**Background**

Contract electronics firms solder connectors, pins and leads by hand after the rest of a board is finished. Results vary with the operator, and the fumes are unpleasant. They want an enclosed benchtop robot that solders single joints and short lines with a hot iron and fed wire. A small firm will build about 60 a year, each to one customer's order. Customers bring their own fixtures.

The maker has a general metal and plastics workshop with printers and an assembly room. Its suppliers cast, mould, extrude, fold sheet, cut gears, coat, weld and make circuit boards.

**Goals**

- Two work places, loaded separately from the front. Each takes boards up to 200 x 330 mm, 5 kg with fixture, and 70 mm high in all.
- The iron approaches a joint from anywhere within 300 degrees, and its lean can be set from 25 to 35 degrees off vertical.
- Tip at up to 450 °C, repeating within ±0.05 mm and pressing with 4 N at most.
- Travel between joints at 350 mm/s; wire of 0.5 to 1.0 mm fed at up to 40 mm/s.
- Fumes drawn off near the joint; tip cleaned without the operator.
- Work visible from all sides.
- Electrics exchangeable without lifting the machine.

**Constraints**

- Closed, it fits a bench space 1,000 mm wide, 1,050 mm deep and 950 mm high.
- 95 kg at most, so that four people can carry it.
- 230 V single phase, 600 W, no compressed air.
- It takes solder reels 60 mm in diameter, 39 mm wide, with a 10 mm bore, and an extractor hose of 36 mm bore.
- Opening any guard removes power from motion and heat. Work places stay shut while the robot runs. EN 60204-1 and ISO 14119 apply.
- Production cost below €14,000; dedicated tooling below €8,000.

---

**What the joints ask for**

The process force is small: 4 N at the tip. The design is governed by repeatability, by accelerating the bridge, and by people opening or leaning on the machine. I allow 25 kg for everything that moves front to rear, and 3 m/s². That needs 25 x 3 = 75 N, plus friction.

**Reaching two boards under one hood**

1. **A gantry over two drawers.** A bought SCARA arm with about 600 mm reach would also cover the boards, but I expect it to take most of the €14,000. A table that moves the boards would fit, but customers' fixtures would then change the load on an axis, and drawer rails and locks would have to ride on it. With a gantry the work stands still.

2. **Travel of 500 mm across and 408 mm front to rear.** The tip reaches the full 232 mm width of each board plate and 377 mm of its 440 mm length. The rest of the travel takes the tip to the cleaner behind the plates.

3. **Height set by the work.** The beam's underside is 93 mm above the board plates and the door's lower edge 91 mm, so 70 mm work passes both. The raised tip stands 112 mm above the plates. At its lowest it is 7 mm above them, so fixtures must raise the joints by about 9 mm.

**One linear module, used four times**

4. **A shared aluminium extrusion, 66 mm wide.** Three bodies are 630 mm long and one is 232 mm. That is 2.12 m per machine, or 127 m a year, enough to justify one die, whose price has yet to be set against the tooling limit. Milling the section from solid would waste metal and time.

5. **Ball screws on profile rails.** Toothed belts would cost less, but their stretch would add to the tip's error. X and Y have 12 mm screws of 20 mm lead, which give 400 mm/s at 1,200 rpm. From 0.5 N m at the motor, at 90% efficiency, the force is 2π x 0.5 x 0.9 / 0.020 = 141 N against the 75 N needed.

6. **Motors folded back beside the screws.** A Y motor in line, with its encoder, would end at least 32 mm beyond the inside of the rear pane. A 1:1 toothed belt brings it alongside.

7. **The bridge is driven on the left only.** This saves a screw, motor and drive. In a 250 N stall at the far side, the left pair of guide blocks alone would carry 250 x 630 / 52 = 3.0 kN each, against 5.6 kN allowed. The right module isn't dowelled to the deck: the bridge is run along it before its feet are tightened.

8. **A fine screw and a brake on Z.** With 6 kg allowed, weight and acceleration need 6 x (9.8 + 3) = 77 N. The axis is rated at 250 N and 100 mm/s with a 5 mm lead. A spring-applied brake holds it when power is cut. It sits on the upper end of the ball screw, because on the motor a broken belt would release the slide. Holding 6 kg takes 6 x 9.8 x 0.005 / 2π = 0.05 N m of its 1 N m.

**Keeping the tip still while everything turns**

9. **The tip lies on the turning axis and at the centre of the lean adjustment.** Neither movement shifts it sideways. The head turns 330 degrees. A 20:1 gear motor and a 44:66 spur pair give 1.5 N m and 180 degrees/s. Turning 0.8 kg at about 80 mm radius up to speed in 0.1 s needs 0.8 x 0.08² x 31 = 0.16 N m.

10. **An arc between three small bearings sets the lean from 20 to 40 degrees.** One screw clamps it. The third bearing is pushed against the arc to remove play.

11. **The iron slides back 4 mm against a spring.** A switch stops Z after 1.5 mm, so board height need not be exact. At 40 degrees of lean, 1.9 mm of vertical travel remains; stopping from 100 mm/s within it needs 0.1² / (2 x 0.0019) = 2.6 m/s², and more once switch and computer have reacted, at 0.1 mm per millisecond. That delay must be measured and the landing speed set to suit. The tip force is estimated at 2.4 to 3.3 N.

12. **Wire runs down through the hollow spindle.** It therefore doesn't wind round the head. The 14 mm feed roller gives about 50 mm/s, and 0.1 / 0.007 = 14 N if the wire doesn't slip. A second roller measures what has actually passed.

13. **The fume nozzle hangs on the slide, not on the turning head.** Its 19 mm bore opens 74 mm from the tip at every head angle.

**Drawers, hood and base**

14. **Profile rails under the drawers.** Telescopic slides are cheaper, but have side play that would move the joints. The blocks travel with the drawer, so in or out, 5 kg at the plate's centre puts only 49 x 140 / 70 = 98 N on the front block. A magnet draws the drawer to its closed position, and a spring-locked switch holds it with 500 N.

15. **A clear hood of 4 mm polycarbonate.** It shows the work from all sides and, unlike acrylic, resists cracking from a knock. Flat panes need no forming tool.

16. **An aluminium base.** A steel deck of the same 5 mm would add about 19 kg to an estimated 84 kg and break the mass limit. Two channels beneath the Y modules carry their load straight to the feet.

17. **Electrics on a rear tray.** Three connectors part as it slides out. Stop button, door switch and both drawer locks act through two channels on two contactors in series, which cut motion and heat. The encoder supplies of X, Y, Z and the head's turn stay on, so these axes keep their positions. The computer is set to release a drawer lock only when the axes stand still and the tip is parked at the rear.

**Making 60 a year**

- Base: laser-cut and rolled 5052 sheet, TIG welded and powder coated. Clinch nuts provide threads in 2 mm sheet.
- Module bodies: sawn 6063 extrusion, milled only on the underside, rail seat and ends.
- Bearing and end blocks, sliders, rotary housing and lid, and the head's aluminium pieces: milled 6061, with cutter radii in closed pockets. Dowels locate the main joints; under the driven modules, the beam plate and the upright, the second of each pair sits in a slot.
- Beam plate and upright: laser-cut 6061 plate, with each piece's dowel holes and slots machined from one zero.
- Spindle: turned stainless 303, both bearing seats in one chucking. The brass wheel and stainless pinion are hobbed.
- Hood brackets, chain shelf, chain hanger and cleaner cradle: laser-cut, bent stainless 304.
- Hood panes: routed sheet, solvent bonded.
- Feeder cap: clear resin print, because 60 a year doesn't justify a mould.
- Sample fixture: milled acetal.
- Bought: guides, screws, motors, iron, cleaner, chains, locks, supplies and drives.

**Cables and hoses**

Cable chains of 21, 19 and 13 links serve the bridge, carriage and slide, carrying five, four and three cables. The iron's lead crosses the turning axis in a free loop. Fumes leave by hose and elbow pipe to a beaded 36 mm spigot at the rear.

**Assembly and service**

1. Weld and coat the base; fit channels, feet, controls and deck.
2. Slide in the wired tray.
3. Build the Y modules, then drawers, legs, beam plate and X module.
4. Add carriage, Z module, rotary unit, feeder and head.
5. Fit the cleaner, cables and hoses.
6. Lower the bonded hood, screw it on from outside, connect its hose and leads, and fit the drawers' front shields. Screws through polycarbonate go in dry, because threadlocker cracks it, with large washers where a head or nut would bear on it.
7. Test earth and stop circuits, home the axes and gauge the tip.

The tray needs about 775 mm free behind the machine. The tip changes by one knurled nut.

**Check against the brief**

- Board size: met, 232 x 377 mm reached per drawer. The front 63 mm of each plate is out of reach.
- Work height: met, 91 mm. Near a joint there is less room: 30 to 45 mm away on the iron's side, its carrier passes about 12 mm above the joint at 30 degrees of lean and 7 mm at 40 degrees. Parts taller than about 17 mm can foul the head plate on the wire's side, and the fume nozzle if they stand in front and to the left of a joint.
- Drawer load: met by the guide, with 98 N on its front block against a rating above 10 kN; the drawer's sag is to be tested.
- Approach and lean: met, 330 degrees and 20 to 40 degrees. The fume nozzle must be re-bent after a lean change.
- Tip temperature: to be tested; the iron is specified for 450 °C.
- Repeatability: to be tested. One encoder count is 20 / 4,000 = 0.005 mm, but the encoders don't see belt stretch, the bridge is driven on one side, and the drawer's closing plate rests on rubber.
- Tip force: to be tested; estimate 3.3 N at most.
- Speed: met, 400 mm/s. Wire feed: 50 mm/s from roller size and motor speed; the roller's groove takes 0.5 to 1.0 mm wire, grip to be tested.
- Fume capture: to be tested. Automatic tip cleaning: met, the tip reaches 14 mm into the driven brushes. Visibility: met, with clear panes on all sides.
- Electrics exchange: met only where 775 mm is free behind. The bench space leaves 1,050 - 916 = 134 mm, so the buyer must confirm access from the rear.
- Space: met, about 886 x 916 x 830 mm over screws, handle and spigot.
- Mass: to be weighed. The budget is 75 kg and the estimate from the pieces about 84 kg; both are below 95 kg.
- Supply: 230 V and no air, met. The 600 W isn't shown: the two supplies can deliver 350 + 320 = 670 W. The loads that run together must be added up, and limited by the computer if they exceed it; then the draw is to be measured.
- Reel and extractor hose: met, with a 9.9 mm spindle, 39.5 mm between its shoulder and collar, and a 36 mm spigot.
- Guards: missed. The stop circuit is provided, and its conformity with EN 60204-1 and ISO 14119 is to be worked out and tested, as is the computer's release of the drawer locks. But the door only cuts power: it isn't held shut during run-down, and the tip stays hot. Before release it must get a spring-locked switch near its handle. The drawers' type doesn't fit there: to take a key from a swinging door it would stand 75 mm into the hood, and the leaned iron turns within 20 mm of the door. A flatter lock, its fixing to the pane, its keeper and its wiring have to be worked out. It must open only when the axes stand still and the tip is parked at the rear, and also from outside with a tool, in case an axis jams or the power fails. The model doesn't have this lock.
- Separate loading: met, with a drawer for each work place. With a drawer fully out, 300 mm, the rear 225 mm of its plate is still under the door, so long boards are loaded with the door open too. There is no partition between them, so opening either stops soldering.
- Cost and tooling: not costed. Both must be added up from suppliers' prices before release, against €14,000 and €8,000. The shared extrusion, single Y drive, flat panes and absence of moulds serve these aims.

design.py (build123d, millimetres) builds the pieces and their assembly, and ends with product, the parts list, where each made piece names the folder of its shop programs. Its other words: bodies: what moves as one, the first standing still; joins: how the copies of a body hold; joints: a tree, each at 0 in the pose drawn; stops: copies that meet at the end of a range; loops: pins that close a linkage; couples: gears, screws, belts and cables; springs: their two ends; cables: drawn only; order: each copy with the way it comes from, and how far; show: about six seconds of the product at work; bends: pressed aside as the other moves; yearly: how many are made in a year; spec: the ratings, loads, sizes and flows of such a product; drives: what moves each axis; tools: tool points with their payload. Part 1 of 6:

FILE: design.py
"""Benchtop soldering robot: an X-Y-Z gantry with a turning iron and a wire feeder, over two drawers, under a clear hood."""

import math
from collections import defaultdict
from contextlib import contextmanager
from dataclasses import dataclass, replace
from functools import cache
from itertools import product as combinations

from build123d import *


# ======================================================================================================================
# Sizes. A pair is a span, from and to. Each group is measured in the frame that its heading names.
# ======================================================================================================================

# Base: x to the right, y to the rear, z from the bench
HALF = 440
BELLY, DECK_Z = 18, (115, 120)
DECK = DECK_Z[1]
SKIN, SIDE_T, SIDE_EDGE = 2, 6, 5
INSIDE = HALF - SIDE_T
FLOOR = BELLY + SKIN
NOSE_R, TAIL_R, CHIN_R = 70, 20, 22
RECESS_HALF, RECESS_Y, SEAM_Y = 258, -410, -360
WINDOW_Z, WINDOW_R, WINDOW_DEEP, LEDGE = 69, 4, 3, 9
WINDOW_H, SIDE_WINDOW, GRIP_WINDOW = 86, 436, 142
SIDE_WINDOW_Y, GRIP_WINDOW_Y = 32, (-274, 338)
INLAY_T, INLAY_GAP = 1.5, 0.3
GRIP_FLANGE, GRIP_HOLE = (88, 56), (76, 46)
TRACK = 315
BASE_MID = 30
CHANNEL_X, CHANNEL_T, CHANNEL_L = (287, 342), 5, 780
WEB_HOLE_Y, WEB_HOLE_Z, WEB_HOLE_D = 355, 70, 50  # the looms pass with their plugs on
FOOT_Y = 370
FOOT_BLOCK_W, FOOT_BLOCK_H, FOOT_BLOCK_Y = 20, 12, (-12, 50)
HATCH_X, HATCH_FRONT, HATCH_TOP = 271, -290, 106
TRAY_X, TRAY_FRONT, TRAY_Z, TRAY_BACK, TRAY_EAR_X, TRAY_EAR_Z = 284, -312, (FLOOR, FLOOR + SKIN), HALF + SKIN, 301, (44, 114)
ENTRY, ENTRY_SLOT, ENTRY_H = (104, 60), (70, 26), 10
ENTRIES = [(-346, -365), (346, -365), (-130, 380), (-10, 380)]
CHAIN_HOLE, CHAIN_HOLE_AT = (50, 26), (-403, 280)

# Control panel: x and z on the recessed front
PANEL, PANEL_T, PANEL_Z, PANEL_WINDOW = (300, 76), 2, 79, (276, 62)
ROCKER_X, ROCKER_HOLE = -123, (19.2, 28.2)
LAMP_X, LAMP_HOLE = -92, 6.1
BUTTON_X, STOP_X = (-58, -20.5, 17), 59
USB_X, USB_RISE = 109, 15.5
PANEL_HOLE = 22.3  # IEC 60947-5-1 push buttons
BOND_AT = (-205, 57)
PANEL_EARTH, STUD_D, STUD_L = (LAMP_X, -20), 4, 12  # from the middle of the panel

# Electrics: x and y on the tray, or x and z on its back
SUPPLY, SUPPLY_AT = (215, 115, 30), {48: (-150, 280), 24: (-150, 150)}
DRIVE, DRIVE_AT = (112, 76, 34), {"y": (-205, 35), "x": (-205, -55), "z": (-205, -145), "c": (-205, -235)}
HEATER_UNIT, HEATER_AT = (130, 100, 45), (185, -225)
COMPUTER, COMPUTER_AT = (180, 130, 45), (165, -70)
IO_BOARD, IO_CORNER, IO_HOLES, IO_AT, STANDOFF = (130, 90), 2, (120, 80), (-30, -190), 8
BOARD_T = 1.6
IO_PLUG_X, IO_PLUG_Y = (-46, -30, -14, 14, 30, 46), 37
IO_PLUGS = {**{name: (x, IO_PLUG_Y) for name, x in zip(("gauge", "left lock", "cleaner", "right lock", "fan", "supply"), IO_PLUG_X)},
            **{name: (x, -IO_PLUG_Y) for name, x in zip(("left light", "lamp", "left start", "right start", "relay", "right light"), IO_PLUG_X)}}
DIN_AT, DIN_L = (150, 140), 240
CONTACTOR_X, LIMITER_X, TERMINALS_X, EARTH_BLOCK_X = (70, 116), 149, 190, 238
RELAY, RELAY_AT, RELAY_RAIL_L = (22.5, 99, 114.5), (-215, 74), 60
DOCK_X, DOCK_W, DOCK_EAR, DOCK_TOP, DOCK_PITCH, DOCK_PLUG_Y, DOCK_SOCKET_Y = (-200, -50, 100), 116, 12, 44, 11, (-308, -276), (-346, -314)
RIB_Y, RIB, RIB_T, RIB_L = 76, (15, 25), 3, 530
EARTH_AT, TUB_EARTH_AT = (235, 270), (225, -335)
INLET_AT, INLET_HOLE = (180, 72), (28, 32)
FAN_AT, FAN, FAN_PITCH = (60, 72), 60, 50
EAR = 9

# Linear modules: x along the screw from the drive end of the body, y toward the motor, z from the mounting face
LONG, SHORT = 630, 232
MODULE_HALF, MODULE_FLOOR, SHOULDER_Z, WALL_TOP, COVER_Z = 33, 7, 32, 43, (51, 54)
WALL_Y, BOSS_Y, BOSS_Z = (26, 29.5), 29, (6, 28)
SIDE_COVER_T, SIDE_COVER_Z, TOP_COVER_HALF = 1.5, (32.5, 53), 16.5
SIDE_COVER_X = {LONG: (22, 170, 460, 608), SHORT: (22, 210)}
MODULE_FEET_X, MODULE_DOWEL_X, MODULE_FEET_Y = {LONG: range(65, LONG, 180), SHORT: (30, 202)}, {LONG: (40, 580), SHORT: (50, 182)}, 18
RAIL_X, RAIL_H, BLOCK_TOP = {LONG: range(35, LONG - 30, 40), SHORT: range(36, SHORT - 30, 40)}, 8.5, 21  # MGW12C guide
RAIL_HALF, BLOCK_HALF, BLOCK_L, BLOCK_X = 12, 20, 46, (-30, 22)  # two blocks, from the middle of the slider
RAIL_RIB, SLIDER_LIP, TONGUE, SEAT_PLAY = 2, 3, (4, 5), 0.03  # milled seats locate rail, blocks and bearings
SCREW_Z, SCREW_D, JOURNAL_D, SHAFT_D, SHAFT_FLAT = 35, 12, 8, 6.35, 2.7
NUT_D, NUT_L, NUT_FLANGE = 24, 26, 8
SLIDER_L, SLIDER_HALF, SLIDER_BACK, SLIDER_TOP, LUG_IN, LUG = 90, 25, 49.5, 62, 17.5, (25, 21)
END_T, BEARING_BLOCK_T, PAIR_X, PAIR_SHIM = 12, 27, (-28.5, -14.5), 0.5
BELT_BOX_X, BELT_FLOOR, BELT_BOX_Y, BELT_BOX_H, BELT_COVER_T = (-55, -27), -32, (-33, 98), (60, 66), 2
MOTOR_Y, MOTOR, MOTOR_L, MOTOR_PILOT, MOTOR_HOLES = 66, 57, 56, 38.1, 47.14  # NEMA 23
MOTOR_FLANGE, MOTOR_HOLE, BELT_TAKE_UP = 5, 5.1, 0.55
BRAKE_L, ENCODER_L = 28, 20
PULLEY_X, PULLEY_D, PULLEY_SCREW_X, BELT_X, BELT_T = (-51, -34), 18.3, -36.5, (-49.5, -40.5), 1.3  # 20 teeth, 3M
BUFFER_L, BUFFER_AT, BUFFER_POST = 14, (22, 46.5), 100
HOME_X, HOME_GAP, HOME_L = 92, 0.5, 30
LEAD, LIFT_LEAD, SCREW_FLOAT = 20, 5, 1.5

# Where the axes stand, and how far the controller lets them go from there. Buffers, and on C two pins, stand 1 to 7 mm or 1 degree beyond
Y_START, Y_SLIDER, Y_RANGE = 365, -10, (-94, 314)  # at its front end the head clears door and keeper, however it is turned and tilted
BEAM_Y, BEAM_PLATE_Y, BEAM_PLATE_Z = -22, (-57, 84), (279, 285)
CARRIAGE_X, X_STROKE = -26, 500
Z_START, Z_SLIDER, Z_STROKE = 429, 166, 105
TIP_Y, TIP_Z, C_RANGE = -178, 298, (-165, 165)

# Legs: from the middle of the slider's top
LEG_HALF, LEG_Y, LEG_WALL, LEG_FOOT, LEG_R = 28, (-47, 67), 12, 10, 6.5
LEG_H = BEAM_PLATE_Z[0] - DECK - SLIDER_TOP
SCRAPER_Z, SCRAPER_T = (-7, 10), 3

# Cable chains: pitch, height and bend radius of a link; where the first pin of each chain lies
CHAIN_W, CHAIN_PLATE, CHAIN_BAR, CHAIN_PIN, CHAIN_LIFT, CHAIN_PLAY = 54, 2.4, 3, 6, 1, 2
LARGE_LINK, SMALL_LINK = (35, 28, 73), (27, 22, 54)
Y_CHAIN_AT, X_CHAIN_AT, Z_CHAIN_X, Z_CHAIN_Z = (-403, 215), (-30, 53), -105, 570
SHELF_T = 2

# Carriage: x and y from the middle of the X slider, z from the bench
FOOT_X, FOOT_T = (-32, 58), 14
FOOT_Z = BEAM_PLATE_Z[1] + SLIDER_TOP
UPRIGHT_Y, UPRIGHT_LEFT, UPRIGHT_TOP = (27, 39), -25, 661
WING_X, WING_Z, WING_ROOT = -154, (525, 578), 462
Z_X = 10
GUSSET_X, GUSSET_Y, GUSSET_TOP = (46, 56), -28, 440
PIPE_AT, PIPE_D, PIPE_Z, PIPE_TOP, PIPE_END = (-140, 87), 36, 495, 635, -70
PIPE_CLAMP_X, PIPE_CLAMP_Z, PIPE_CLAMP_T, CLAMP_SLOT_X, CLAMP_SLOT_W = (-170, -112), (520, 560), 6, -122, 5

# Slide and rotary unit: from the iron's tip
PLATE_T, PLATE_X, PLATE_TOP, PLATE_WING_Z = 10, (-22, 42), 347, 317
PLATE_BACK = BEAM_Y + UPRIGHT_Y[0] - SLIDER_TOP - TIP_Y
PLATE_FRONT = PLATE_BACK - PLATE_T
BOX_X, BOX_FRONT, BOX_Z, BOX_STEP, LID_TOP = (-57, 46), -32, (202, 250), (-44, 212), 258
ROOM_X, ROOM_Y, ROOM_FLOOR = (-47, 36), (-28.5, 86), 216
FLANGE_D, FLANGE_Z, SPINDLE_BORE, PILOT_D = 54, (186, 200), 6.5, 20
LOWER_BEARING_Z, WHEEL_Z, TEETH_Z = 205, (212, 240), 232
MODULE, WHEEL_TEETH, PINION_TEETH, BACKLASH, GEARHEAD = 0.8, 66, 44, 0.05, 20
PINION_Y, PINION_Z = MODULE * (WHEEL_TEETH + PINION_TEETH) / 2, (231, 241, 249)
KEY_W, KEY_Z, KEY_R = 4, (220, 234), (7.5, 11.5)  # DIN 6885
STOP_PIN_R, STOP_PIN, TURN_HOME_Z, WAVE_T = 21, (5, 20), 226, 0.8
STOP_PIN_ANGLE = -20  # the housing's pin, from the home switch
COUPLING_X, COUPLING_Y, COUPLING_D, COUPLING_CLIP_Y = 35, (10, 66), 16, 50
VENT_AT = (-38, 230)
NOZZLE_CLAMP_AT, NOZZLE_CLAMP_Z = (-122, 40), (214, 226)

# Wire feeder: from the iron's tip; the wire runs down the axis of the head
FEEDER_X, FEEDER_Y, FEEDER_Z = (-17, 8), (-22, 28), (302, 380)
WORKS_X, WORKS_Y, WORKS_Z = -8.9, (-11.7, 15), (306, 371)
ROLLER_Y, ROLLER_D, ROLLER_Z = 7, 14, (346, 316)
PINCH_Y, LEVER_X, LEVER_L, LEVER_TAIL, LEVER_HALF = -5, (-8.8, -3), 10, 6, 3
TAB_L, TAB_T, TAB_ROOM = 25, 4, (8, 17)  # the levers' tabs
GUIDE_FRONT, GUIDE_NOSE, GUIDE_L, WIRE_HOLE = 2.5, -1.6, 13, 1.5
POST_X = (8, 24)
CAP_X, CAP_Y, CAP_HEEL = (8, 31), (-22, 13), 17
CASE_X, CASE_Z, CASE_WALL, CASE_END, CASE_LID = (-124, -17), (368, 388), 2.5, 8, 3
FEED_BOARD, FEED_CORNER, FEED_HOLES, FEED_BOARD_AT = (88, 42), 3, (80, 34), (-70.5, 3, 372)
PLUG_X, SOCKET_X, LEAD_X = -96, -72, -37
SPOOL_AT, SPOOL_D, SPOOL_Y, SPOOL_BORE = (16, 457), 60, (-13, 26), 10
ARM_X, ARM_T = (-15, 5), 4

# Head: from the iron's tip. The swivel and what it carries have z along the iron
HEAD_ARM_Z, HEAD_HALF, HEAD_PLATE_Y, HEAD_LEFT, HEAD_LOW = (174, 186), 25, (36, 44), -38, 20
TILT, TILT_RANGE = 30, (-10, 10)
SWIVEL_Y, ARC_R, ARC_END, SLOT_R, CLAMP_ANGLE = (30, 36), (68, 90), -68, 79, -13
GUIDE_ROLLERS, SET_ROLLER = [(ARC_R[1] + 5, -21), (ARC_R[1] + 5, -2)], (ARC_R[0] - 5, -12.5)
TICKS, TICK_R, TICK_W, TICK_DEEP = [-63 + 2.5 * k for k in range(15)], (84.5, 88), 1, 0.3
BED_X, BED_Z = (-28, 18), (36, 143)
IRON_RAIL_X, IRON_RAIL_Z, IRON_BLOCK_Z, IRON_BLOCK_L, IRON_TRAVEL = -4, (40, 80), 58, 29, 4  # MGN9C guide
CARRIER_X, CARRIER_Y, CARRIER_Z = (-28, 20), (12, 29), (26, 80)
SPRING_AT, SPRING_Z = (-21.5, 20.5), (74, 100)
PRESS, TOUCH_X, TOUCH_L = 1.5, 13, 18  # Z stops when the iron has slid back so far, and its carrier trips the touch switch
HOLDER_X, HOLDER_Y, HOLDER_Z = (-24, 16), (8, 12), (40, 78)
JAW_X, JAW_FRONT, JAW_TOP, NECK_D = (-9, 24), -9, 54, 8
VENT_D, VENT_PITCH = 2, 3.2
IRON_TOP = 168
WIRE_ANGLE, POST_R, POST_D, NOZZLE_Z, NOZZLE_D, NEEDLE_D = -42, 37.5, 11, (18, 46, 55), 4, 1.6
POST_Y, SLIT_W, POST_TICKS, POST_TICK_R = (-8, 47), 2, (-30, -45, -60), (7.5, 10.5)

# Drawers: x from the middle of each, y and z as the base
DRAWER_X, DRAWER_HALF, DRAWER_Z, DRAWER_REAR, DRAWER_LIP, DRAWER_STROKE = 130, 124, (173, 177), 55, 30, 300
RISER_H, DRAWER_RAIL_Y, DRAWER_BLOCK_Y, DRAWER_BLOCK_L, DRAWER_BLOCK_TOP = 10, (-375, 55), (-45, 25), 60, 158  # HGR15 guide
SADDLE_Y, ARMATURE_PAD, ARMATURE_T, MAGNET_L = (-300, 57), 2, 3, 15
GUARD, GUARD_X, GUARD_Y, GUARD_BLOCK = (75, 15), 62, 62, (20, 45)  # the locks, under the rear of the board plates
LOCK_KEY_W, LOCK_KEY_T, LOCK_KEY_Y, BOLT_Y, BOLT, BOLT_BITE, BOLT_STROKE = 16, 2, (22, 94), 82, (20, 6, 5), 4, 5
TABLE_HALF, TABLE_Y, TABLE_Z = 116, (-335, 105), (181, 186)
FIXTURE, FIXTURE_AT, WORKPIECE = (78, 96, 12), (-20, -165), (50, 70)
CLEANER_Y, CLEANER_HALF, CLEANER_Z, CRADLE_HALF, CLEANER_PIVOT = (110, 210), 43, (128, 218), 45, (172, 200)
BRUSH_X, BRUSH_Y, BRUSH_Z, BRUSH_D = 14.5, (122, 172), 205, 29
GAUGE_AT = (-74, 122)

# Hood. The front has x across, y up its slope from the deck and z outward
PANE, LEAN, ROOF_Z = 4, 7, 818
SLOPE = (ROOF_Z - DECK) / math.cos(math.radians(LEAN))
BROW_Y = -HALF + SLOPE * math.sin(math.radians(LEAN))
DOORWAY_HALF, DOORWAY_TOP, DOOR_GAP, DOOR_LOW = 257, 651, 2, 159
HINGE_Y, HINGE, HINGE_T, HINGE_HOLES = (246, 564), 48, 5, 14
LOCK_PLATE_X, LOCK_PLATE_Y, LOCK_PLATE_T, LOCK_AT, CAM_Z = (260, 309), (159, 330), 4, (283, 275), (-12, -9)
KEEPER_X, KEEPER_H, KEEPER_LIP, INTERLOCK_X, INTERLOCK_Y = (207, 253), 32, 3, (241, 271), 234
HANDLE_X, HANDLE_Y = 225, (196, 308)
JAMB_X, JAMB_Y, JAMB_T = (240, 275), (334, 646), 4
REST_X, REST_Y = 275, (118, 197)
LIGHT_X, LIGHT_Y, LIGHT_CLIP_Y = 423, (45, 625), (128, 578)
PORT_AT, PORT_D, PORT_PLATE, PORT_LID, PORT_T = (0, 300), 120, 186, 170, (3, 5)
OUTLET_AT, OUTLET_STUB, OUTLET_BEAD = (245, 500), 26, 38
BRACKET_Y, BRACKET, BRACKET_W = (-325, 335), 24, 20

SIDES = {side: Plane((side * HALF, 0, WINDOW_Z), x_dir=(0, side, 0), z_dir=(side, 0, 0)).location for side in (-1, 1)}
FACIA = Plane((0, RECESS_Y, PANEL_Z), x_dir=(1, 0, 0), z_dir=(0, -1, 0)).location
FRONT = Pos(0, -HALF, DECK) * Rot(90 - LEAN, 0, 0)
CHANNELS = [Pos(0, BASE_MID) * Rot(0, 0, turn) for turn in (0, 180)]
FEET = [Pos(TRACK, -FOOT_Y), Pos(TRACK, FOOT_Y) * Rot(0, 0, 180)]  # in a channel's frame
Y_MODULES = [Pos(x, Y_START, DECK) * Rot(0, 0, -90) for x in (-TRACK, TRACK)]
LEGS = [Pos(x, Y_SLIDER, DECK + SLIDER_TOP) for x in (-TRACK, TRACK)]
X_MODULE = Pos(-LONG / 2, BEAM_Y, BEAM_PLATE_Z[1])
CARRIAGE = Pos(CARRIAGE_X, BEAM_Y)
Z_MODULE = CARRIAGE * Plane((Z_X, UPRIGHT_Y[0], Z_START), x_dir=(0, 0, 1), z_dir=(0, -1, 0)).location
TOOL = Pos(CARRIAGE_X, TIP_Y, TIP_Z)
IRON = Rot(0, TILT, 0)
NOZZLE = IRON * Pos(0, 0, PRESS) * Rot(0, WIRE_ANGLE - TILT, 0)  # it aims at the tip as that stands on a joint
DRAWERS = {"left": Pos(-DRAWER_X, 0), "right": Pos(DRAWER_X, 0)}
GUARDS = {"left": Pos(-GUARD_X, 0), "right": Pos(GUARD_X, 0)}  # in a drawer's frame


@dataclass(frozen=True)
class Chain:
    """In its frame x runs along the fixed run from the first pin, and z toward the moving run."""
    axis: str
    link: tuple
    links: int
    frame: Location
    reach: float
    sense: int  # how that changes with the axis

    def headings(self, travel=0):
        """The angle of each link: flat, then round the bend at the links' stops, then back to the last pin."""
        pitch, _, radius = self.link
        step, reach = link_turn(self.link), self.reach + self.sense * travel
        flat, back = (reach / pitch + self.links - 180 / step) / 2, 180
        for _ in range(20):
            angles = [min(max((k + 1 - flat) * step, 0), back) for k in range(self.links)]
            up, along = (sum(v) for v in zip(*[polar(pitch, a) for a in angles]))
            flat += (reach - along) / (2 * pitch)
            back += math.degrees((up - 2 * radius) / (pitch * (self.links - flat - 90 / step)))
        return angles

    def bends(self, travel=0):
        angles = self.headings(travel)
        return [b - a for a, b in zip([0, *angles], angles)]

    def places(self):
        """The fixed end link, the links between, and the moving end link."""
        pitch, _, radius = self.link
        places = [self.frame * Pos(-pitch, 0)]
        for bend in self.bends():
            places.append(places[-1] * Pos(pitch, 0) * Rot(0, -bend, 0))
        return places + [self.frame * Pos(self.reach, 0, 2 * radius) * Rot(0, 180, 0)]


def link_turn(link):
    return math.degrees(2 * math.asin(link[0] / (2 * link[2])))


def link_foot(link):
    return link[1] / 2 + CHAIN_LIFT


def polar(radius, angle):
    """A point at an angle from the sketch's upright axis, toward its first."""
    return radius * math.sin(math.radians(angle)), radius * math.cos(math.radians(angle))


Y_CHAIN = Chain("y", LARGE_LINK, 21, Pos(*Y_CHAIN_AT, DECK + link_foot(LARGE_LINK)) * Rot(0, 0, -90), reach=190, sense=-1)
X_CHAIN = Chain("x", LARGE_LINK, 19, Pos(*X_CHAIN_AT, BEAM_PLATE_Z[1] + link_foot(LARGE_LINK)), reach=29, sense=1)
Z_CHAIN = Chain("z", SMALL_LINK, 13, CARRIAGE * Plane((Z_CHAIN_X, UPRIGHT_Y[1] + link_foot(SMALL_LINK), Z_CHAIN_Z), x_dir=(0, 0, 1), z_dir=(0, -1, 0)).location, reach=75, sense=1)

# ======================================================================================================================
# Sketches and features. A sketch across x has the coordinates (y, z), across y (x, z), across z (x, y).
# ======================================================================================================================

X, Y, Z = Vector(1, 0, 0), Vector(0, 1, 0), Vector(0, 0, 1)
AXES = {"x": (Plane.YZ, X), "y": (Plane.XZ, Y), "z": (Plane.XY, Z)}


def both(size):
    return -size, size


def about(middle, size):
    return middle - size / 2, middle + size / 2


def mid(span):
    return (span[0] + span[1]) / 2


def inset(span, by):
    return span[0] + by, span[1] - by


def grid(*axes):
    return tuple(combinations(*[a if hasattr(a, "__iter__") else (a,) for a in axes]))


def rect(across, up, radius=0):
    with BuildSketch() as sketch:
        with Locations((mid(across), mid(up))):
            size = abs(across[1] - across[0]), abs(up[1] - up[0])
            RectangleRounded(*size, radius) if radius else Rectangle(*size)
    return sketch.sketch


def plate(size, radius=0, at=(0, 0)):
    return rect(about(at[0], size[0]), about(at[1], size[1]), radius)


def discs(d, *centres):
    with BuildSketch() as sketch:
        with Locations(*(centres or [(0, 0)])):
            Circle(d / 2)
    return sketch.sketch


def slot(start, end, width):
    run = Vector(end) - Vector(start)
    with BuildSketch() as sketch:
        with Locations(Vector(start) + run / 2):
            SlotCenterToCenter(run.length, width, rotation=math.degrees(math.atan2(run.Y, run.X)))
    return sketch.sketch


def poly(*corners):
    """An outline through corners (u, v), or (u, v, radius) where they are rounded."""
    points = [c[:2] for c in corners]
    clockwise = sum(a[0] * b[1] - a[1] * b[0] for a, b in zip(points, points[1:] + points[:1])) < 0
    with BuildSketch() as sketch:
        Polygon(*(points[::-1] if clockwise else points), align=None)
        for u, v, *radius in corners:
            if radius:
                fillet(sketch.vertices().sort_by_distance((u, v, 0))[0], radius[0])
    return sketch.sketch


def mirrored(*corners):
    """An outline that is symmetric about the upright axis, from its right half."""
    return poly(*corners, *[(-c[0], *c[1:]) for c in corners[::-1]])


def chamfered(size, corner, at=(0, 0)):
    half = size / 2
    return Pos(*at) * mirrored((half - corner, -half), (half, corner - half), (half, half - corner), (half - corner, half))


def hexagon(across_flats, at=(0, 0)):
    with BuildSketch() as sketch:
        with Locations(at):
            RegularPolygon(across_flats / 2, 6, major_radius=False)
    return sketch.sketch


def bent(start, corner, end, thickness, radius):
    """The section of a sheet with one bend, from three points on its outer face; radius is the outer one."""
    start, corner, end = Vector(start), Vector(corner), Vector(end)
    a, b = (start - corner).normalized(), (end - corner).normalized()
    in_a, in_b = (b - a * a.dot(b)).normalized() * thickness, (a - b * a.dot(b)).normalized() * thickness
    inner = corner + (a + b) * (thickness / a.cross(b).length)
    flat = lambda p, *r: (p.X, p.Y, *r)
    return poly(flat(start), flat(corner, radius), flat(end), flat(end + in_b), flat(inner, radius - thickness), flat(start + in_a))


def gear_outline(teeth):
    """Involute teeth of 20 degrees, the first on +x."""
    pitch = MODULE * teeth / 2
    base, tip, root = pitch * math.cos(math.radians(20)), pitch + MODULE, pitch - 1.25 * MODULE
    involute = lambda r: math.tan(math.acos(base / r)) - math.acos(base / r)
    half = lambda r: (math.pi * MODULE / 2 - BACKLASH) / (2 * pitch) + involute(pitch) - involute(r)
    point = lambda r, angle: (r * math.cos(angle), r * math.sin(angle))
    flanks = [[point(r, middle + side * half(r)) for r in (root, pitch, tip)] for middle, side in ((0, 1), (2 * math.pi / teeth, -1))]
    beyond = point(tip + MODULE, math.pi / teeth)
    with BuildSketch() as gap:
        with BuildLine():
            for flank in flanks:
                ThreePointArc(*flank)
            Line(flanks[0][0], flanks[1][0])
            Polyline(flanks[0][2], beyond, flanks[1][2])
        make_face()
    with BuildSketch() as sketch:
        Circle(tip)
        with PolarLocations(0, teeth):
            add(gap.sketch, mode=Mode.SUBTRACT)
    return sketch.sketch


def pad(axis, span, sketch, mode=Mode.ADD):
    plane, way = AXES[axis]
    extrude(Pos(way * span[0]) * (plane * sketch), amount=abs(span[1] - span[0]), dir=way * math.copysign(1, span[1] - span[0]), mode=mode)


def pocket(axis, span, sketch):
    pad(axis, span, sketch, Mode.SUBTRACT)


def turn(axis, profile, at=(0, 0), mode=Mode.ADD):
    """Revolves a profile of (radius, place along the axis)."""
    plane, way = AXES[axis]
    origin = plane.from_local_coords(at)
    revolve(Plane(origin, x_dir=plane.x_dir, z_dir=plane.x_dir.cross(way)) * poly(*profile), Axis(origin, way), mode=mode)


def stepped(start, *steps, bore=0):
    """The profile of a stepped shaft: each step is (diameter, where it ends)."""
    profile = [(bore / 2, start)]
    for d, end in steps:
        profile += [(d / 2, start), (d / 2, end)]
        start = end
    return profile + [(bore / 2, start)]


def seat(axis, d, mouth, floor, at=(0, 0), lead=0.5):
    """A bore with a lead-in chamfer."""
    inward = math.copysign(lead, floor - mouth)
    turn(axis, [(0, mouth), (d / 2 + lead, mouth), (d / 2, mouth + inward), (d / 2, floor), (0, floor)], at, Mode.SUBTRACT)


# ======================================================================================================================
# Screws. One pattern places the screws, and cuts their holes in every piece that they pass.
# ======================================================================================================================

CAP, BUTTON, SUNK, GRUB = "ISO4762", "ISO7380", "ISO10642", "ISO4026"
PITCH = {2.5: 0.45, 3: 0.5, 4: 0.7, 5: 0.8, 6: 1, 8: 1.25}
CLEAR = {2.5: 2.9, 3: 3.4, 4: 4.5, 5: 5.5, 8: 9}
COUNTERBORE = {2.5: 5.2, 3: 6.2, 4: 7.8, 5: 9.5}
PLAIN_NUT, THIN_NUT, STOP_NUT = "ISO4032", "ISO4035", "ISO10511"
CLINCH = {3: (4.2, 6.3, 1.5), 4: (5.4, 7.9, 2)}  # a clinch nut's hole, body and height


@dataclass(frozen=True)
class Screws:
    kind: str
    d: float
    length: float
    way: Vector  # where the shank points
    seats: tuple  # where each head bears
    grip: float  # from there to the thread that takes it
    sunk: float = 0  # depth of the counterbore
    nut: str = ""
    washers: tuple = (0, 0)  # under the head, and under the nut

    def placed(self, *frames):
        way = (frames[0] * Pos(self.way)).position - frames[0].position
        return replace(self, way=way, seats=tuple((f * Pos(s)).position for f in frames for s in self.seats))

    def seen_from(self, frame):
        return self.placed(frame.inverse())

    def places(self, down=0):
        return [Plane(Vector(s) + self.way * down, z_dir=-self.way).location for s in self.seats]

    @property
    def thread_depth(self):
        return math.ceil(2 * (self.length - self.grip + 1.5 * PITCH[self.d])) / 2

    def threads(self, depth=None):
        return [female(self.d, Vector(s) + self.way * self.grip, Vector(s) + self.way * (self.grip + (depth or self.thread_depth))) for s in self.seats]


def female(d, start, end, pitch=None):
    return {"male": False, "d": d, "pitch": pitch or PITCH[d], "from": list(Vector(start)), "to": list(Vector(end))}


def male(d, start, end, pitch=None):
    return {**female(d, start, end, pitch), "male": True}


DOWN, UP = (Align.CENTER, Align.CENTER, Align.MAX), (Align.CENTER, Align.CENTER, Align.MIN)


def clearance(*patterns):
    for s in patterns:
        with Locations(*s.places()):
            Cylinder(CLEAR[s.d] / 2, s.grip, align=DOWN, mode=Mode.SUBTRACT)
            if s.sunk:
                Cylinder(COUNTERBORE[s.d] / 2, s.sunk, align=UP, mode=Mode.SUBTRACT)
            if s.kind == SUNK:
                Cone(CLEAR[s.d] / 2, 1.12 * s.d, 1.12 * s.d - CLEAR[s.d] / 2, align=DOWN, mode=Mode.SUBTRACT)


def tapped(*patterns, through=None):
    """Threads at their major diameter: through so thick a wall, or blind, with the tap drill 2 pitches deeper."""
    for s in patterns:
        with Locations(*s.places(s.grip)):
            Cylinder(s.d / 2, through or s.thread_depth, align=DOWN, mode=Mode.SUBTRACT)
            if not through:
                Cylinder((s.d - PITCH[s.d]) / 2, s.thread_depth + 2 * PITCH[s.d], align=DOWN, mode=Mode.SUBTRACT)


def clinched(*patterns):
    """Holes for clinch nuts, in sheet too thin for a thread."""
    for s in patterns:
        with Locations(*s.places(s.grip)):
            Cylinder(CLINCH[s.d][0] / 2, SKIN, align=DOWN, mode=Mode.SUBTRACT)


PANE_WASHERS = {4: (4.3, 12, 1), 5: (5.3, 15, 1.2)}  # ISO 7093


def on_pane(screws, head=0, nut=0):
    """With a large washer where its head or its nut would bear on polycarbonate."""
    t = PANE_WASHERS[screws.d][2]
    return replace(screws, seats=tuple(Vector(s) - screws.way * t * head for s in screws.seats), grip=screws.grip + t * (head + nut), washers=(t * head, t * nut))


DOWEL_D, DOWEL_L = 4, 10
TIGHT, SNUG, DOWEL_DEEP = DOWEL_D - 0.02, DOWEL_D + 0.02, DOWEL_L / 2 + 1.5  # reamed
DOWEL_SLOT_W, DOWEL_FLOAT = DOWEL_D + 0.04, 1  # a milled slot, and the room that its dowel has each way along it


def dowels(way, seats):
    """They stand half in each of two pieces."""
    return Screws("ISO2338", DOWEL_D, DOWEL_L, way, seats, 0)


def tight(pattern, depth=DOWEL_DEEP):
    with Locations(*pattern.places()):
        Cylinder(TIGHT / 2, depth, align=DOWN, mode=Mode.SUBTRACT)


def snug(pattern, depth=DOWEL_DEEP):
    with Locations(*pattern.places()):
        Cylinder(SNUG / 2, depth, align=UP, mode=Mode.SUBTRACT)


def slot_plane(pair):
    """At the second of two dowels, with x along the line through both."""
    first, second = map(Vector, pair.seats)
    return Plane(second, x_dir=second - first, z_dir=-pair.way)


def hole_and_slot(pair, depth, slot_depth=None):
    """A reamed hole places the piece on the first dowel. A slot on the second sets its direction, and leaves their distance free."""
    snug(replace(pair, seats=pair.seats[:1]), depth)
    extrude(slot_plane(pair) * slot(*grid(both(DOWEL_FLOAT), 0), DOWEL_SLOT_W), amount=slot_depth or depth, dir=-pair.way, mode=Mode.SUBTRACT)


# ======================================================================================================================
# The list of pieces, and standard parts
# ======================================================================================================================

PIECES = {}
AL, AL_SHEET, AL_PROFILE = "aluminium 6061-T6", "aluminium 5052-H32", "aluminium 6063-T6"
STAINLESS, STAINLESS_BAR, ACETAL = "stainless steel 304", "stainless steel 303", "acetal (POM)"
SILVER, STEEL, BLACK, GREY = "aluminium", "stainless steel", "black paint", "#bdb9ae paint"
BLACK_ANODISED, MATT_ANODISED = "#1c1c1e anodised aluminium", "#e4e8e6 anodised aluminium"


def made(name, material, finish, **words):
    PIECES[name] = {"folder": name.lower().replace(" ", "_"), "material": material, "finish": finish, **words}
    return cache


def bought(name, sold_as, finish, grams, **words):
    PIECES[name] = {"bought": sold_as, "finish": finish, "grams": grams, **words}
    return cache


def standard(name, sold_as, **words):
    PIECES[name] = {"bought": sold_as, **words}
    return name


SCREW_NAMES = {CAP: "Cap screw", BUTTON: "Button screw", SUNK: "Countersunk screw", GRUB: "Set screw"}
NUT_NAMES = {PLAIN_NUT: "Nut", THIN_NUT: "Thin nut", STOP_NUT: "Stop nut"}
NUT_FLATS, NUT_H, THIN_NUT_H, STOP_NUT_H = {3: 5.5, 4: 7, 5: 8, 8: 13, 16: 24}, {3: 2.4, 4: 3.2, 5: 4.7}, {5: 2.5, 8: 4, 16: 8}, {3: 4, 4: 5, 5: 6.2}


@cache
def make_screw(kind, d, length):
    r, tip = d / 2, 0.11 * d
    top = {CAP: d, BUTTON: 0.55 * d, SUNK: 0, GRUB: 0}[kind]
    rim = 0.75 * d + 0.5 if d > 2.5 else 2.25
    head = {CAP: [(r, 0), (rim, 0), (rim, 0.9 * d), (0.9 * rim, d)], BUTTON: [(r, 0), (0.95 * d, 0), (0.95 * d, 0.08 * d), (0.86 * d, 0.22 * d), (0.39 * d, top)],
            SUNK: [(r, -0.62 * d), (1.12 * d, 0)], GRUB: [(r, 0)]}[kind]
    with BuildPart() as part:
        turn("z", [(0, -length), (r - tip, -length), (r, tip - length), *head, (0, top)])
        pocket("z", (top - 0.4 * d, top), hexagon({CAP: 0.8, GRUB: 0.5}.get(kind, 0.62) * d))
    return part.part


@cache
def make_nut(kind, d):
    flats, height = NUT_FLATS[d], (THIN_NUT_H if kind == THIN_NUT else NUT_H)[d]
    with BuildPart() as part:
        pad("z", (0, height), hexagon(flats))
        if kind == STOP_NUT:
            turn("z", [(0, height), (0.47 * flats, height), (0.4 * flats, STOP_NUT_H[d]), (0, STOP_NUT_H[d])])
        pocket("z", (0, 2 * d), discs(d))
    return part.part


@cache
def make_clinch_nut(d):
    shank, body, height = CLINCH[d]
    with BuildPart() as part:
        turn("z", stepped(-0.9, (shank, 0), (body, height), bore=d))
    return part.part


@cache
def make_ring(bore, outside, width):
    """A washer, a spacer or one ring of a bearing."""
    with BuildPart() as part:
        turn("z", stepped(0, (outside, width), bore=bore))
    return part.part


@cache
def make_dowel(d, length):
    with BuildPart() as part:
        pad("z", (0, length), discs(d))
        chamfer(part.edges().filter_by(GeomType.CIRCLE), 0.3)
    return part.part


standard("Dowel", f"ISO2338 {DOWEL_D}x{DOWEL_L}")
standard("Washer M4", "ISO7089 M4")
WASHER = 4.3, 9, 0.8
for d, sizes in PANE_WASHERS.items():
    bought(f"Pane washer M{d}", "large washer ISO 7093 {} x {} x {}".format(*sizes), STEEL, round(0.2 * d, 1))

# Bore, where the rings part, outside and width
BEARINGS = {"623": (3, 5.2, 10, 4), "688": (8, 10.6, 16, 5), "708": (8, 12.5, 22, 7), "6801": (12, 14.9, 21, 5), "6804": (20, 23.8, 32, 7)}
for size in ("623", "688", "6801", "6804"):
    for ring in ("inner", "outer"):
        standard(f"Bearing {size} {ring}", f"BEARING {size}")
bought("Bearing 708 inner", "angular contact ball bearing 708 8x22x7", STEEL, 4)
bought("Bearing 708 outer", "angular contact ball bearing 708 8x22x7", STEEL, 8)


def make_bearing(size, ring):
    bore, parting, outside, width = BEARINGS[size]
    return make_ring(bore, parting, width) if ring == "inner" else make_ring(parting, outside, width)


# ======================================================================================================================
# Base: a welded tub, two channels that carry the deck, and the fittings on its faces
# ======================================================================================================================

INLAY_FACE = INLAY_T - WINDOW_DEEP


def inlay_screws(width):
    return Screws(BUTTON, 3, 5, -Z, grid(both(width / 2 - 5), both(WINDOW_H / 2 - 5), INLAY_FACE), INLAY_T)


def windows(side):
    """Width and frame of each black panel of one side."""
    return [(width, Pos(0, y) * SIDES[side]) for width, y in [(SIDE_WINDOW, SIDE_WINDOW_Y), *[(GRIP_WINDOW, y) for y in GRIP_WINDOW_Y]]]


def side_frame(side):
    outside = side * HALF
    with BuildPart() as part:
        pad("x", (side * INSIDE, outside), poly((-HALF, DECK), (-HALF, BELLY, NOSE_R), (HALF, BELLY, TAIL_R), (HALF, DECK)))
        fillet([e for e in part.faces().sort_by(Axis.X)[-(side > 0)].edges() if e.center().Z < DECK - 1], SIDE_EDGE)
        for width, frame in windows(side):
            at = frame.position.Y, WINDOW_Z
            pocket("x", (outside, outside - side * WINDOW_DEEP), plate((width, WINDOW_H), WINDOW_R + 0.5, at))
            pocket("x", (outside, side * INSIDE), plate((width - 2 * LEDGE, WINDOW_H - 2 * LEDGE), 6, at))
            tapped(inlay_screws(width).placed(frame), through=SIDE_T - WINDOW_DEEP)
    return part.part


@made("Left side frame", AL_SHEET, GREY)
def make_left_side_frame():
    return side_frame(-1)


@made("Right side frame", AL_SHEET, GREY)
def make_right_side_frame():
    return side_frame(1)


def inlay(width):
    pad("z", (-WINDOW_DEEP, INLAY_FACE), plate((width - 2 * INLAY_GAP, WINDOW_H - 2 * INLAY_GAP), WINDOW_R + 0.5))
    clearance(inlay_screws(width))


@made("Side panel", AL_SHEET, BLACK)
def make_side_panel():
    with BuildPart() as part:
        inlay(SIDE_WINDOW)
    return part.part


@made("Grip panel", AL_SHEET, BLACK)
def make_grip_panel():
    with BuildPart() as part:
        inlay(GRIP_WINDOW)
        pocket("z", (-WINDOW_DEEP, 0), plate(GRIP_HOLE, 2))
    return part.part


@bought("Grip", "recessed snap-in grip 88 x 56", "#55566a plastic", 22, material="PA6")
def make_grip():
    wide, high = (size - 0.4 for size in GRIP_HOLE)
    catch = -WINDOW_DEEP - 0.2
    with BuildPart() as part:
        pad("z", (INLAY_FACE, 0), plate(GRIP_FLANGE, 3))
        pad("z", (-24, INLAY_FACE), plate((wide, high), 2))
        for way in (-1, 1):
            pad("x", both(10), poly((way * high / 2, catch), (way * (high / 2 + 0.7), catch), (way * high / 2, catch - 4)))
        pocket("z", (-22.5, 0), plate((wide - 3, high - 3), 1))
    return part.part


@made("Cheek", AL_SHEET, GREY)
def make_cheek():
    with BuildPart() as part:
        pad("x", both((INSIDE - RECESS_HALF - SKIN) / 2), bent((-HALF, DECK), (-HALF, BELLY), (SEAM_Y, BELLY), SKIN, NOSE_R))
    return part.part


@made("Cheek wall", AL_SHEET, GREY)
def make_cheek_wall():
    with BuildPart() as part:
        pad("x", both(SKIN / 2), poly((-HALF, DECK), (-HALF, BELLY, NOSE_R), (SEAM_Y, BELLY), (SEAM_Y, DECK_Z[0]), (RECESS_Y + SKIN, DECK_Z[0]), (RECESS_Y + SKIN, DECK)))
        pad("x", both(SKIN / 2), poly((RECESS_Y, DECK_Z[0]), (RECESS_Y, BELLY, CHIN_R), (SEAM_Y, BELLY), (SEAM_Y, DECK_Z[0])))
    return part.part


PANEL_SCREWS = Screws(BUTTON, 3, 6, -Z, grid(both(PANEL[0] / 2 - 6), both(PANEL[1] / 2 - 6), PANEL_T), PANEL_T)
BOND_POINT = Pos(BOND_AT[0], BOND_AT[1] - PANEL_Z)


@made("Front skin", AL_SHEET, GREY)
def make_front_skin():
    with BuildPart() as part:
        pad("x", both(RECESS_HALF), bent((RECESS_Y, DECK), (RECESS_Y, BELLY), (SEAM_Y, BELLY), SKIN, CHIN_R))
        pocket("y", (RECESS_Y, RECESS_Y + SKIN), plate(PANEL_WINDOW, 3, (0, PANEL_Z)) + discs(4.5, BOND_AT))
        clinched(PANEL_SCREWS.placed(FACIA))
    return part.part


CHANNEL_SCREW = Screws(BUTTON, 4, 8, Z, ((TRACK, 0, BELLY),), SKIN)
FOOT_STUD = Screws(GRUB, 8, 20, Z, ((0, 0, BELLY),), SKIN + CHANNEL_T)
FOOT_BLOCK_SCREWS = Screws(BUTTON, 4, 16, Z, grid(0, (24, FOOT_BLOCK_Y[1] - 8), BELLY), SKIN + CHANNEL_T)
DECK_SCREWS = Screws(SUNK, 5, 10, -Z, grid(TRACK, both(350), DECK), DECK - DECK_Z[0])
TRAY_SCREWS = Screws(BUTTON, 4, 6, -Y, grid(both(TRAY_EAR_X - 8), TRAY_BACK, inset(TRAY_EAR_Z, 10)), SKIN)
FAN_SCREWS = Screws(BUTTON, 4, 10, -Y, grid(about(FAN_AT[0], FAN_PITCH), TRAY_BACK, about(FAN_AT[1], FAN_PITCH)), SKIN)
INLET_SCREWS = Screws(BUTTON, 3, 6, -Y, grid(about(INLET_AT[0], 40), TRAY_BACK + 2, INLET_AT[1]), 2)
LUG_T, LUG_L, TOOTHED_T = 1, 18, 0.5
DOCKS = [Pos(x, 0) for x in DOCK_X]
DOCK_SOCKET_SCREWS = Screws(BUTTON, 4, 6, -Z, grid(both((DOCK_W + DOCK_EAR) / 2), mid(DOCK_SOCKET_Y), FLOOR + 2), 2)
DOCK_PLUG_SCREWS = Screws(BUTTON, 4, 6, -Z, grid(both((DOCK_W + DOCK_EAR) / 2), DOCK_PLUG_Y[1] - 6, TRAY_Z[1] + 2), 2)
TRAY_EARTH, TUB_EARTH = Pos(*EARTH_AT, TRAY_Z[1]), Pos(*TUB_EARTH_AT, FLOOR)
PORT_X = -60  # the network socket


def grille(at):
    return [slot((at[0] - 6 * k, at[1] - reach), (at[0] - 6 * k, at[1] + reach), 3.5) for k, reach in zip(range(-3, 4), (14, 20, 23, 24, 23, 20, 14))]


@made("Pan", AL_SHEET, GREY)
def make_pan():
    # Floor and rear wall. The tray slides in from behind, on the ledges beside the hatch
    mouth, tail = TRAY_X + 1, HALF - TAIL_R - 4
    with BuildPart() as part:
        pad("x", both(INSIDE), bent((SEAM_Y, BELLY), (HALF, BELLY), (HALF, DECK), SKIN, TAIL_R))
        pocket("z", (BELLY, HATCH_TOP), mirrored((HATCH_X, HATCH_FRONT, 8), (HATCH_X, tail - 14), (mouth, tail), (mouth, HALF)))
        clearance(*[s.placed(frame) for s in (CHANNEL_SCREW, FOOT_STUD.placed(*FEET), FOOT_BLOCK_SCREWS.placed(*FEET)) for frame in CHANNELS])
        pocket("z", (BELLY, FLOOR), discs(STUD_D, TUB_EARTH_AT))  # the earth stud, and a spot of 16 round it, are masked when the tub is coated
        clinched(TRAY_SCREWS, DOCK_SOCKET_SCREWS.placed(*DOCKS))
    return part.part


def channel_section():
    (web, toe), height = CHANNEL_X, (FLOOR, DECK_Z[0])
    return rect((web, toe), height) - rect((web + CHANNEL_T, toe), inset(height, CHANNEL_T))


@made("Channel", AL_PROFILE, SILVER)
def make_channel():
    # One under each Y module
    with BuildPart() as part:
        pad("y", both(CHANNEL_L / 2), channel_section())
        pocket("x", (CHANNEL_X[0], CHANNEL_X[0] + CHANNEL_T), discs(WEB_HOLE_D, *grid(both(WEB_HOLE_Y), WEB_HOLE_Z)))
        clearance(FOOT_STUD.placed(*FEET), FOOT_BLOCK_SCREWS.placed(*FEET))
        tapped(CHANNEL_SCREW, DECK_SCREWS, Y_FEET.placed(Y_MODULES[1]).seen_from(CHANNELS[0]), through=CHANNEL_T)
    return part.part


FOOT_BLOCK_Z = FLOOR + CHANNEL_T, FLOOR + CHANNEL_T + FOOT_BLOCK_H


@made("Foot block", AL, SILVER)
def make_foot_block():
    # It lies in the channel, and takes the thread of a foot
    with BuildPart() as part:
        pad("y", FOOT_BLOCK_Y, rect(both(FOOT_BLOCK_W / 2), FOOT_BLOCK_Z))
        tapped(FOOT_STUD, FOOT_BLOCK_SCREWS, through=FOOT_BLOCK_H)
    return part.part


FOOT_STUD_Z = 11, 36


@bought("Foot", "levelling foot 40 with rubber pad and stud M8 x 25", "black rubber", 55, material="steel", threads=[male(8, *[Z * z for z in FOOT_STUD_Z])])
def make_foot():
    low, high = FOOT_STUD_Z
    with BuildPart() as part:
        turn("z", [(0, 0), (19, 0, 1), (20, 7, 2), (9, low), (4, low), (4, high), (0, high)])
    return part.part


def round_grommet(bore, hole, flange, wall):
    with BuildPart() as part:
        turn("z", stepped(-1.2, (flange, 0), (hole, wall), (flange, wall + 1.2), bore=bore))
    return part.part


@bought("Web grommet", "rubber grommet 45 x 50", "black rubber", 4, material="rubber")
def make_web_grommet():
    return round_grommet(45, WEB_HOLE_D, WEB_HOLE_D + 3, CHANNEL_T)


ENTRY_SCREWS = Screws(BUTTON, 4, 10, -Z, grid(both(ENTRY[0] / 2 - 8), both(ENTRY[1] / 2 - 8), 5.5)[::3], 5.5, sunk=ENTRY_H - 5.5)
ENTRY_PLACES = [Pos(*at, DECK) for at in ENTRIES]


@made("Deck", AL_SHEET, "#b4c0c4 aluminium")
def make_deck():
    edge, front, notch = INSIDE - 0.5, -HALF + SKIN + 0.5, RECESS_HALF + SKIN + 0.5
    with BuildPart() as part:
        pad("z", DECK_Z, mirrored((notch, RECESS_Y + SKIN + 0.5), (notch, front, 1), (edge, front, 1), (edge, -front, 1)))
        pocket("z", DECK_Z, Sketch() + [plate(ENTRY_SLOT, 6, at) for at in ENTRIES] + plate(CHAIN_HOLE, 6, CHAIN_HOLE_AT))
        clearance(Y_FEET.placed(*Y_MODULES), DECK_SCREWS.placed(*CHANNELS))
        tapped(ENTRY_SCREWS.placed(*ENTRY_PLACES), Y_CHAIN_SCREWS[0], BRACKET_FOOT_SCREW.placed(*BRACKETS), CRADLE_SCREWS, GAUGE_SCREWS, DECK_EARTH_SCREW,
               *[s.placed(*DRAWERS.values()) for s in (DRAWER_RAIL_SCREWS, DRAWER_STOP_SCREWS, MAGNET_FOOT_SCREWS)], *[GUARD_SCREWS.placed(DRAWERS[name] * GUARDS[name]) for name in DRAWERS], through=DECK - DECK_Z[0])
        tight(MODULE_DOWELS[LONG].placed(Y_MODULES[0]), DECK - DECK_Z[0])
    return part.part


@bought("Cable entry", "cable entry frame 104 x 60 with brush and tie bar", "#2c343c plastic", 35, material="PA6")
def make_cable_entry():
    with BuildPart() as part:
        pad("z", (0, ENTRY_H), plate(ENTRY, 3))
        chamfer(part.faces().sort_by(Axis.Z)[-1].edges(), 1)
        pocket("z", (0, ENTRY_H), plate((ENTRY_SLOT[0] - 2, ENTRY_SLOT[1] - 2), 5))
        clearance(ENTRY_SCREWS)
    return part.part


@bought("Grommet", "rubber grommet 50 x 26", "black rubber", 6, material="rubber")
def make_grommet():
    wide, deep = CHAIN_HOLE
    with BuildPart() as part:
        pad("z", (DECK_Z[0] - 1.5, DECK + 1.5), plate((wide + 3, deep + 3), 7))
        pocket("z", DECK_Z, plate((wide + 6, deep + 6)) - plate(CHAIN_HOLE, 6))
        pocket("z", (DECK_Z[0] - 1.5, DECK + 1.5), plate((wide - 3, deep - 3), 4.5))
    return part.part


USB_AT = grid(USB_X, both(USB_RISE))

@made("Control panel", AL_SHEET, BLACK_ANODISED)
def make_control_panel():
    with BuildPart() as part:
        pad("z", (0, PANEL_T), plate(PANEL, 7))
        pocket("z", (0, PANEL_T), discs(PANEL_HOLE, *grid((*BUTTON_X, STOP_X), 0), *USB_AT) + discs(LAMP_HOLE, (LAMP_X, 0)) + plate(ROCKER_HOLE, at=(ROCKER_X, 0)))
        pocket("z", (0, PANEL_T), discs(STUD_D, PANEL_EARTH))  # this hole, and a spot of 12 behind it, are masked when the panel is anodised
        clearance(PANEL_SCREWS)
    return part.part


standard("Earth stud", f"STUD M{STUD_D}x{STUD_L}", finish="blackened steel")


def make_earth_stud():
    with BuildPart() as part:
        pad("z", (0, STUD_L), discs(STUD_D))
        chamfer(part.edges().sort_by(Axis.Z)[-1], 0.45)
    return part.part


# Panel parts stand on the panel's face, with their bodies below z = 0
BARREL = [male(22, Z * -1, Z * -12, 1)]


def barrel(depth):
    turn("z", stepped(-depth, (18, -12), (22, 0)))


@bought("Panel nut", "panel nut M22x1", STEEL, 5, threads=[female(22, (0, 0, 0), Z * 3, 1)])
def make_panel_nut():
    with BuildPart() as part:
        pad("z", (0, 3), hexagon(25) - discs(22))
    return part.part


@bought("Button", "push button 22 mm, 24 V 2 A, with lamp", "#c9ccd0 plastic", 22, threads=BARREL)
def make_button():
    with BuildPart() as part:
        barrel(36)
        turn("z", [(0, 0), (14, 0), (14, 1.5), (12.5, 3), (10, 3), (10, 1.8), (9.3, 1.8), (9.3, 3), (0, 3.4)])
    return part.part


@bought("Stop button", "emergency stop button 22 mm, two NC contacts 24 V 3 A", "#d0202a plastic", 45, threads=BARREL)
def make_stop_button():
    with BuildPart() as part:
        barrel(40)
        turn("z", [(0, 0), (13, 0), (13, 8), (10, 9), (10, 14), (15, 16), (15, 26, 4), (0, 27)])
    return part.part


@bought("Stop collar", "emergency stop backing disc 55", "#f2c818 plastic", 4)
def make_stop_collar():
    with BuildPart() as part:
        turn("z", stepped(0, (55, 1.5), bore=PANEL_HOLE))
    return part.part


@bought("Panel socket", "panel feed-through socket 22 mm, USB 3.0 or RJ45", "#c9ccd0 plastic", 18, threads=BARREL)
def make_panel_socket():
    with BuildPart() as part:
        barrel(30)
        turn("z", [(0, 0), (14, 0), (14, 1.5), (12.5, 3), (0, 3)])
        pocket("z", (-8, 3), plate((12.5, 5.1)) - plate((11, 1.8), at=(0, 0.9)))  # USB type A
    return part.part


@bought("Rocker switch", "lit rocker switch, two poles, 250 V 10 A, snap-in", "#e0352a plastic", 12, material="PA6")
def make_rocker_switch():
    wide, high = (size - 0.3 for size in ROCKER_HOLE)
    catch = -PANEL_T - 0.2
    with BuildPart() as part:
        pad("z", (0, 2), plate((22, 31), 1.5))
        pad("x", both(7.5), poly((-11, 2), (11, 2), (11, 3), (0, 3.5), (-11, 7)))
        pad("z", (-22, 0), plate((wide, high)))
        for way in (-1, 1):
            pad("x", both(4), poly((way * high / 2, catch), (way * (high / 2 + 0.6), catch), (way * high / 2, catch - 4)))
            pocket("x", both(wide / 2), rect((way * (high / 2 - 2.2), way * (high / 2 - 1)), (-14, 0)))
    return part.part


@bought("Lamp", "LED pilot lamp 6 mm, 24 V", "chrome", 2, threads=[male(6, Z * -1, Z * -9, 0.5)])
def make_lamp():
    with BuildPart() as part:
        turn("z", [(0, -14), (2.4, -14), (2.4, -9), (3, -9), (3, 0), (4, 0), (3.5, 2), (1.5, 2), (1.5, 3, 1), (0, 3)])
    return part.part


@bought("Lamp nut", "panel nut M6x0.5", STEEL, 0.4, threads=[female(6, (0, 0, 0), Z * 2, 0.5)])
def make_lamp_nut():
    with BuildPart() as part:
        pad("z", (0, 2), hexagon(8) - discs(6))
    return part.part


@bought("Bonding point", "ESD bonding point with 10 mm stud, M4", "#f2c818 plastic", 8, threads=[male(4, (0, 0, 0), Z * -10)])
def make_bonding_point():
    with BuildPart() as part:
        pad("z", (0, 1.5), plate((28, 36), 2))
        turn("z", [(0, -10), (2, -10), (2, 1.5), (6, 1.5), (6, 3), (4.4, 3.5), (5, 7, 1), (0, 7)])
    return part.part


# ======================================================================================================================
# Electrics on the tray. It slides between the channels, and unplugs itself from three docks when it is pulled out to the rear
# ======================================================================================================================

UNITS = [(SUPPLY, at) for at in SUPPLY_AT.values()] + [(DRIVE, at) for at in DRIVE_AT.values()] + [(HEATER_UNIT, HEATER_AT), (COMPUTER, COMPUTER_AT)]
ON_TRAY = Pos(0, 0, TRAY_Z[1])
IO_PLACE = ON_TRAY * Pos(*IO_AT, STANDOFF - SKIN)
IO_SCREWS = Screws(BUTTON, 3, 6, -Z, grid((0, *both(IO_HOLES[0] / 2)), both(IO_HOLES[1] / 2), BOARD_T), BOARD_T)
DIN_PLACE = ON_TRAY * Pos(*DIN_AT)
DIN_SCREWS = Screws(BUTTON, 4, 6, -Z, grid(both(DIN_L / 2 - 10), 0, 1), 1)
RELAY_PLACE = Plane((RELAY_AT[0], HALF, RELAY_AT[1]), x_dir=(0, 0, 1), z_dir=(0, -1, 0)).location  # it lies flat, on an upright rail
RELAY_RAIL_SCREWS = Screws(BUTTON, 4, 8, Z, grid(both(RELAY_RAIL_L / 2 - 8), 0, -SKIN), SKIN + 1, nut=PLAIN_NUT)
RIB_SCREWS = Screws(BUTTON, 4, 6, Z, grid(range(-250, 251, 125), RIB_Y + (RIB[0] + RIB_T) / 2, TRAY_Z[0]), SKIN)
DECK_EARTH_SCREW = Screws(BUTTON, 4, 6, Z, ((EARTH_AT[0], 400, DECK_Z[0] - LUG_T - TOOTHED_T),), LUG_T + TOOTHED_T)
standard("Standoff", f"STANDOFF M3x{STANDOFF}")
STANDOFF_D = 4.2


def ear_screws(size):
    return Screws(BUTTON, 4, 6, -Z, grid(both(size[0] / 2 + EAR / 2), both(size[1] / 2 - 12), 2)[::3], 2)


UNIT_SCREWS = [ear_screws(size).placed(ON_TRAY * Pos(*at)) for size, at in UNITS] + [DIN_SCREWS.placed(DIN_PLACE), DOCK_PLUG_SCREWS.placed(*DOCKS)]


@made("Tray", AL_SHEET, SILVER)
def make_tray():
    back = HALF, TRAY_BACK
    with BuildPart() as part:
        pad("x", both(TRAY_X), bent((TRAY_FRONT, FLOOR), (TRAY_BACK, FLOOR), (TRAY_BACK, TRAY_EAR_Z[1]), SKIN, TAIL_R))
        pad("y", back, rect(both(TRAY_EAR_X), TRAY_EAR_Z, 4))
        pocket("y", back, plate(INLET_HOLE, 2, INLET_AT) + discs(PANEL_HOLE, (PORT_X, INLET_AT[1])) + grille(FAN_AT))
        pocket("z", TRAY_Z, Sketch() + [slot((x, -100), (x, 60), 4) for x in range(-100, 21, 10)])  # air comes in here
        pocket("z", TRAY_Z, discs(STANDOFF_D, *[(s.X, s.Y) for s in IO_SCREWS.placed(IO_PLACE).seats]) + discs(STUD_D, EARTH_AT))
        clearance(TRAY_SCREWS, FAN_SCREWS, RIB_SCREWS, RELAY_RAIL_SCREWS.placed(RELAY_PLACE))
        clinched(*UNIT_SCREWS, INLET_SCREWS)
    return part.part


def rib_section():
    """Stock angle."""
    return Pos(RIB_Y, TRAY_Z[1]) * (rect((0, RIB[0]), (0, RIB[1])) - rect((RIB_T, RIB[0]), (RIB_T, RIB[1])))


@made("Tray rib", AL_PROFILE, SILVER)
def make_tray_rib():
    with BuildPart() as part:
        pad("x", both(RIB_L / 2), rib_section())
        tapped(RIB_SCREWS, through=RIB_T)
    return part.part


DOCK = "floating rack-and-panel connector, 60 contacts of 1 to 16 A, 250 V, earth first"
DOCK_NOSE, DOCK_NOSE_Z, DOCK_NOSE_L = (DOCK_W - 8, 12), 33, 16


def dock_half(span, floor, screws):
    pad("z", (floor, floor + screws.grip), rect(both(DOCK_W / 2 + DOCK_EAR), span, 2))
    pad("z", (floor, DOCK_TOP), rect(both(DOCK_W / 2), span, 2))
    clearance(screws)
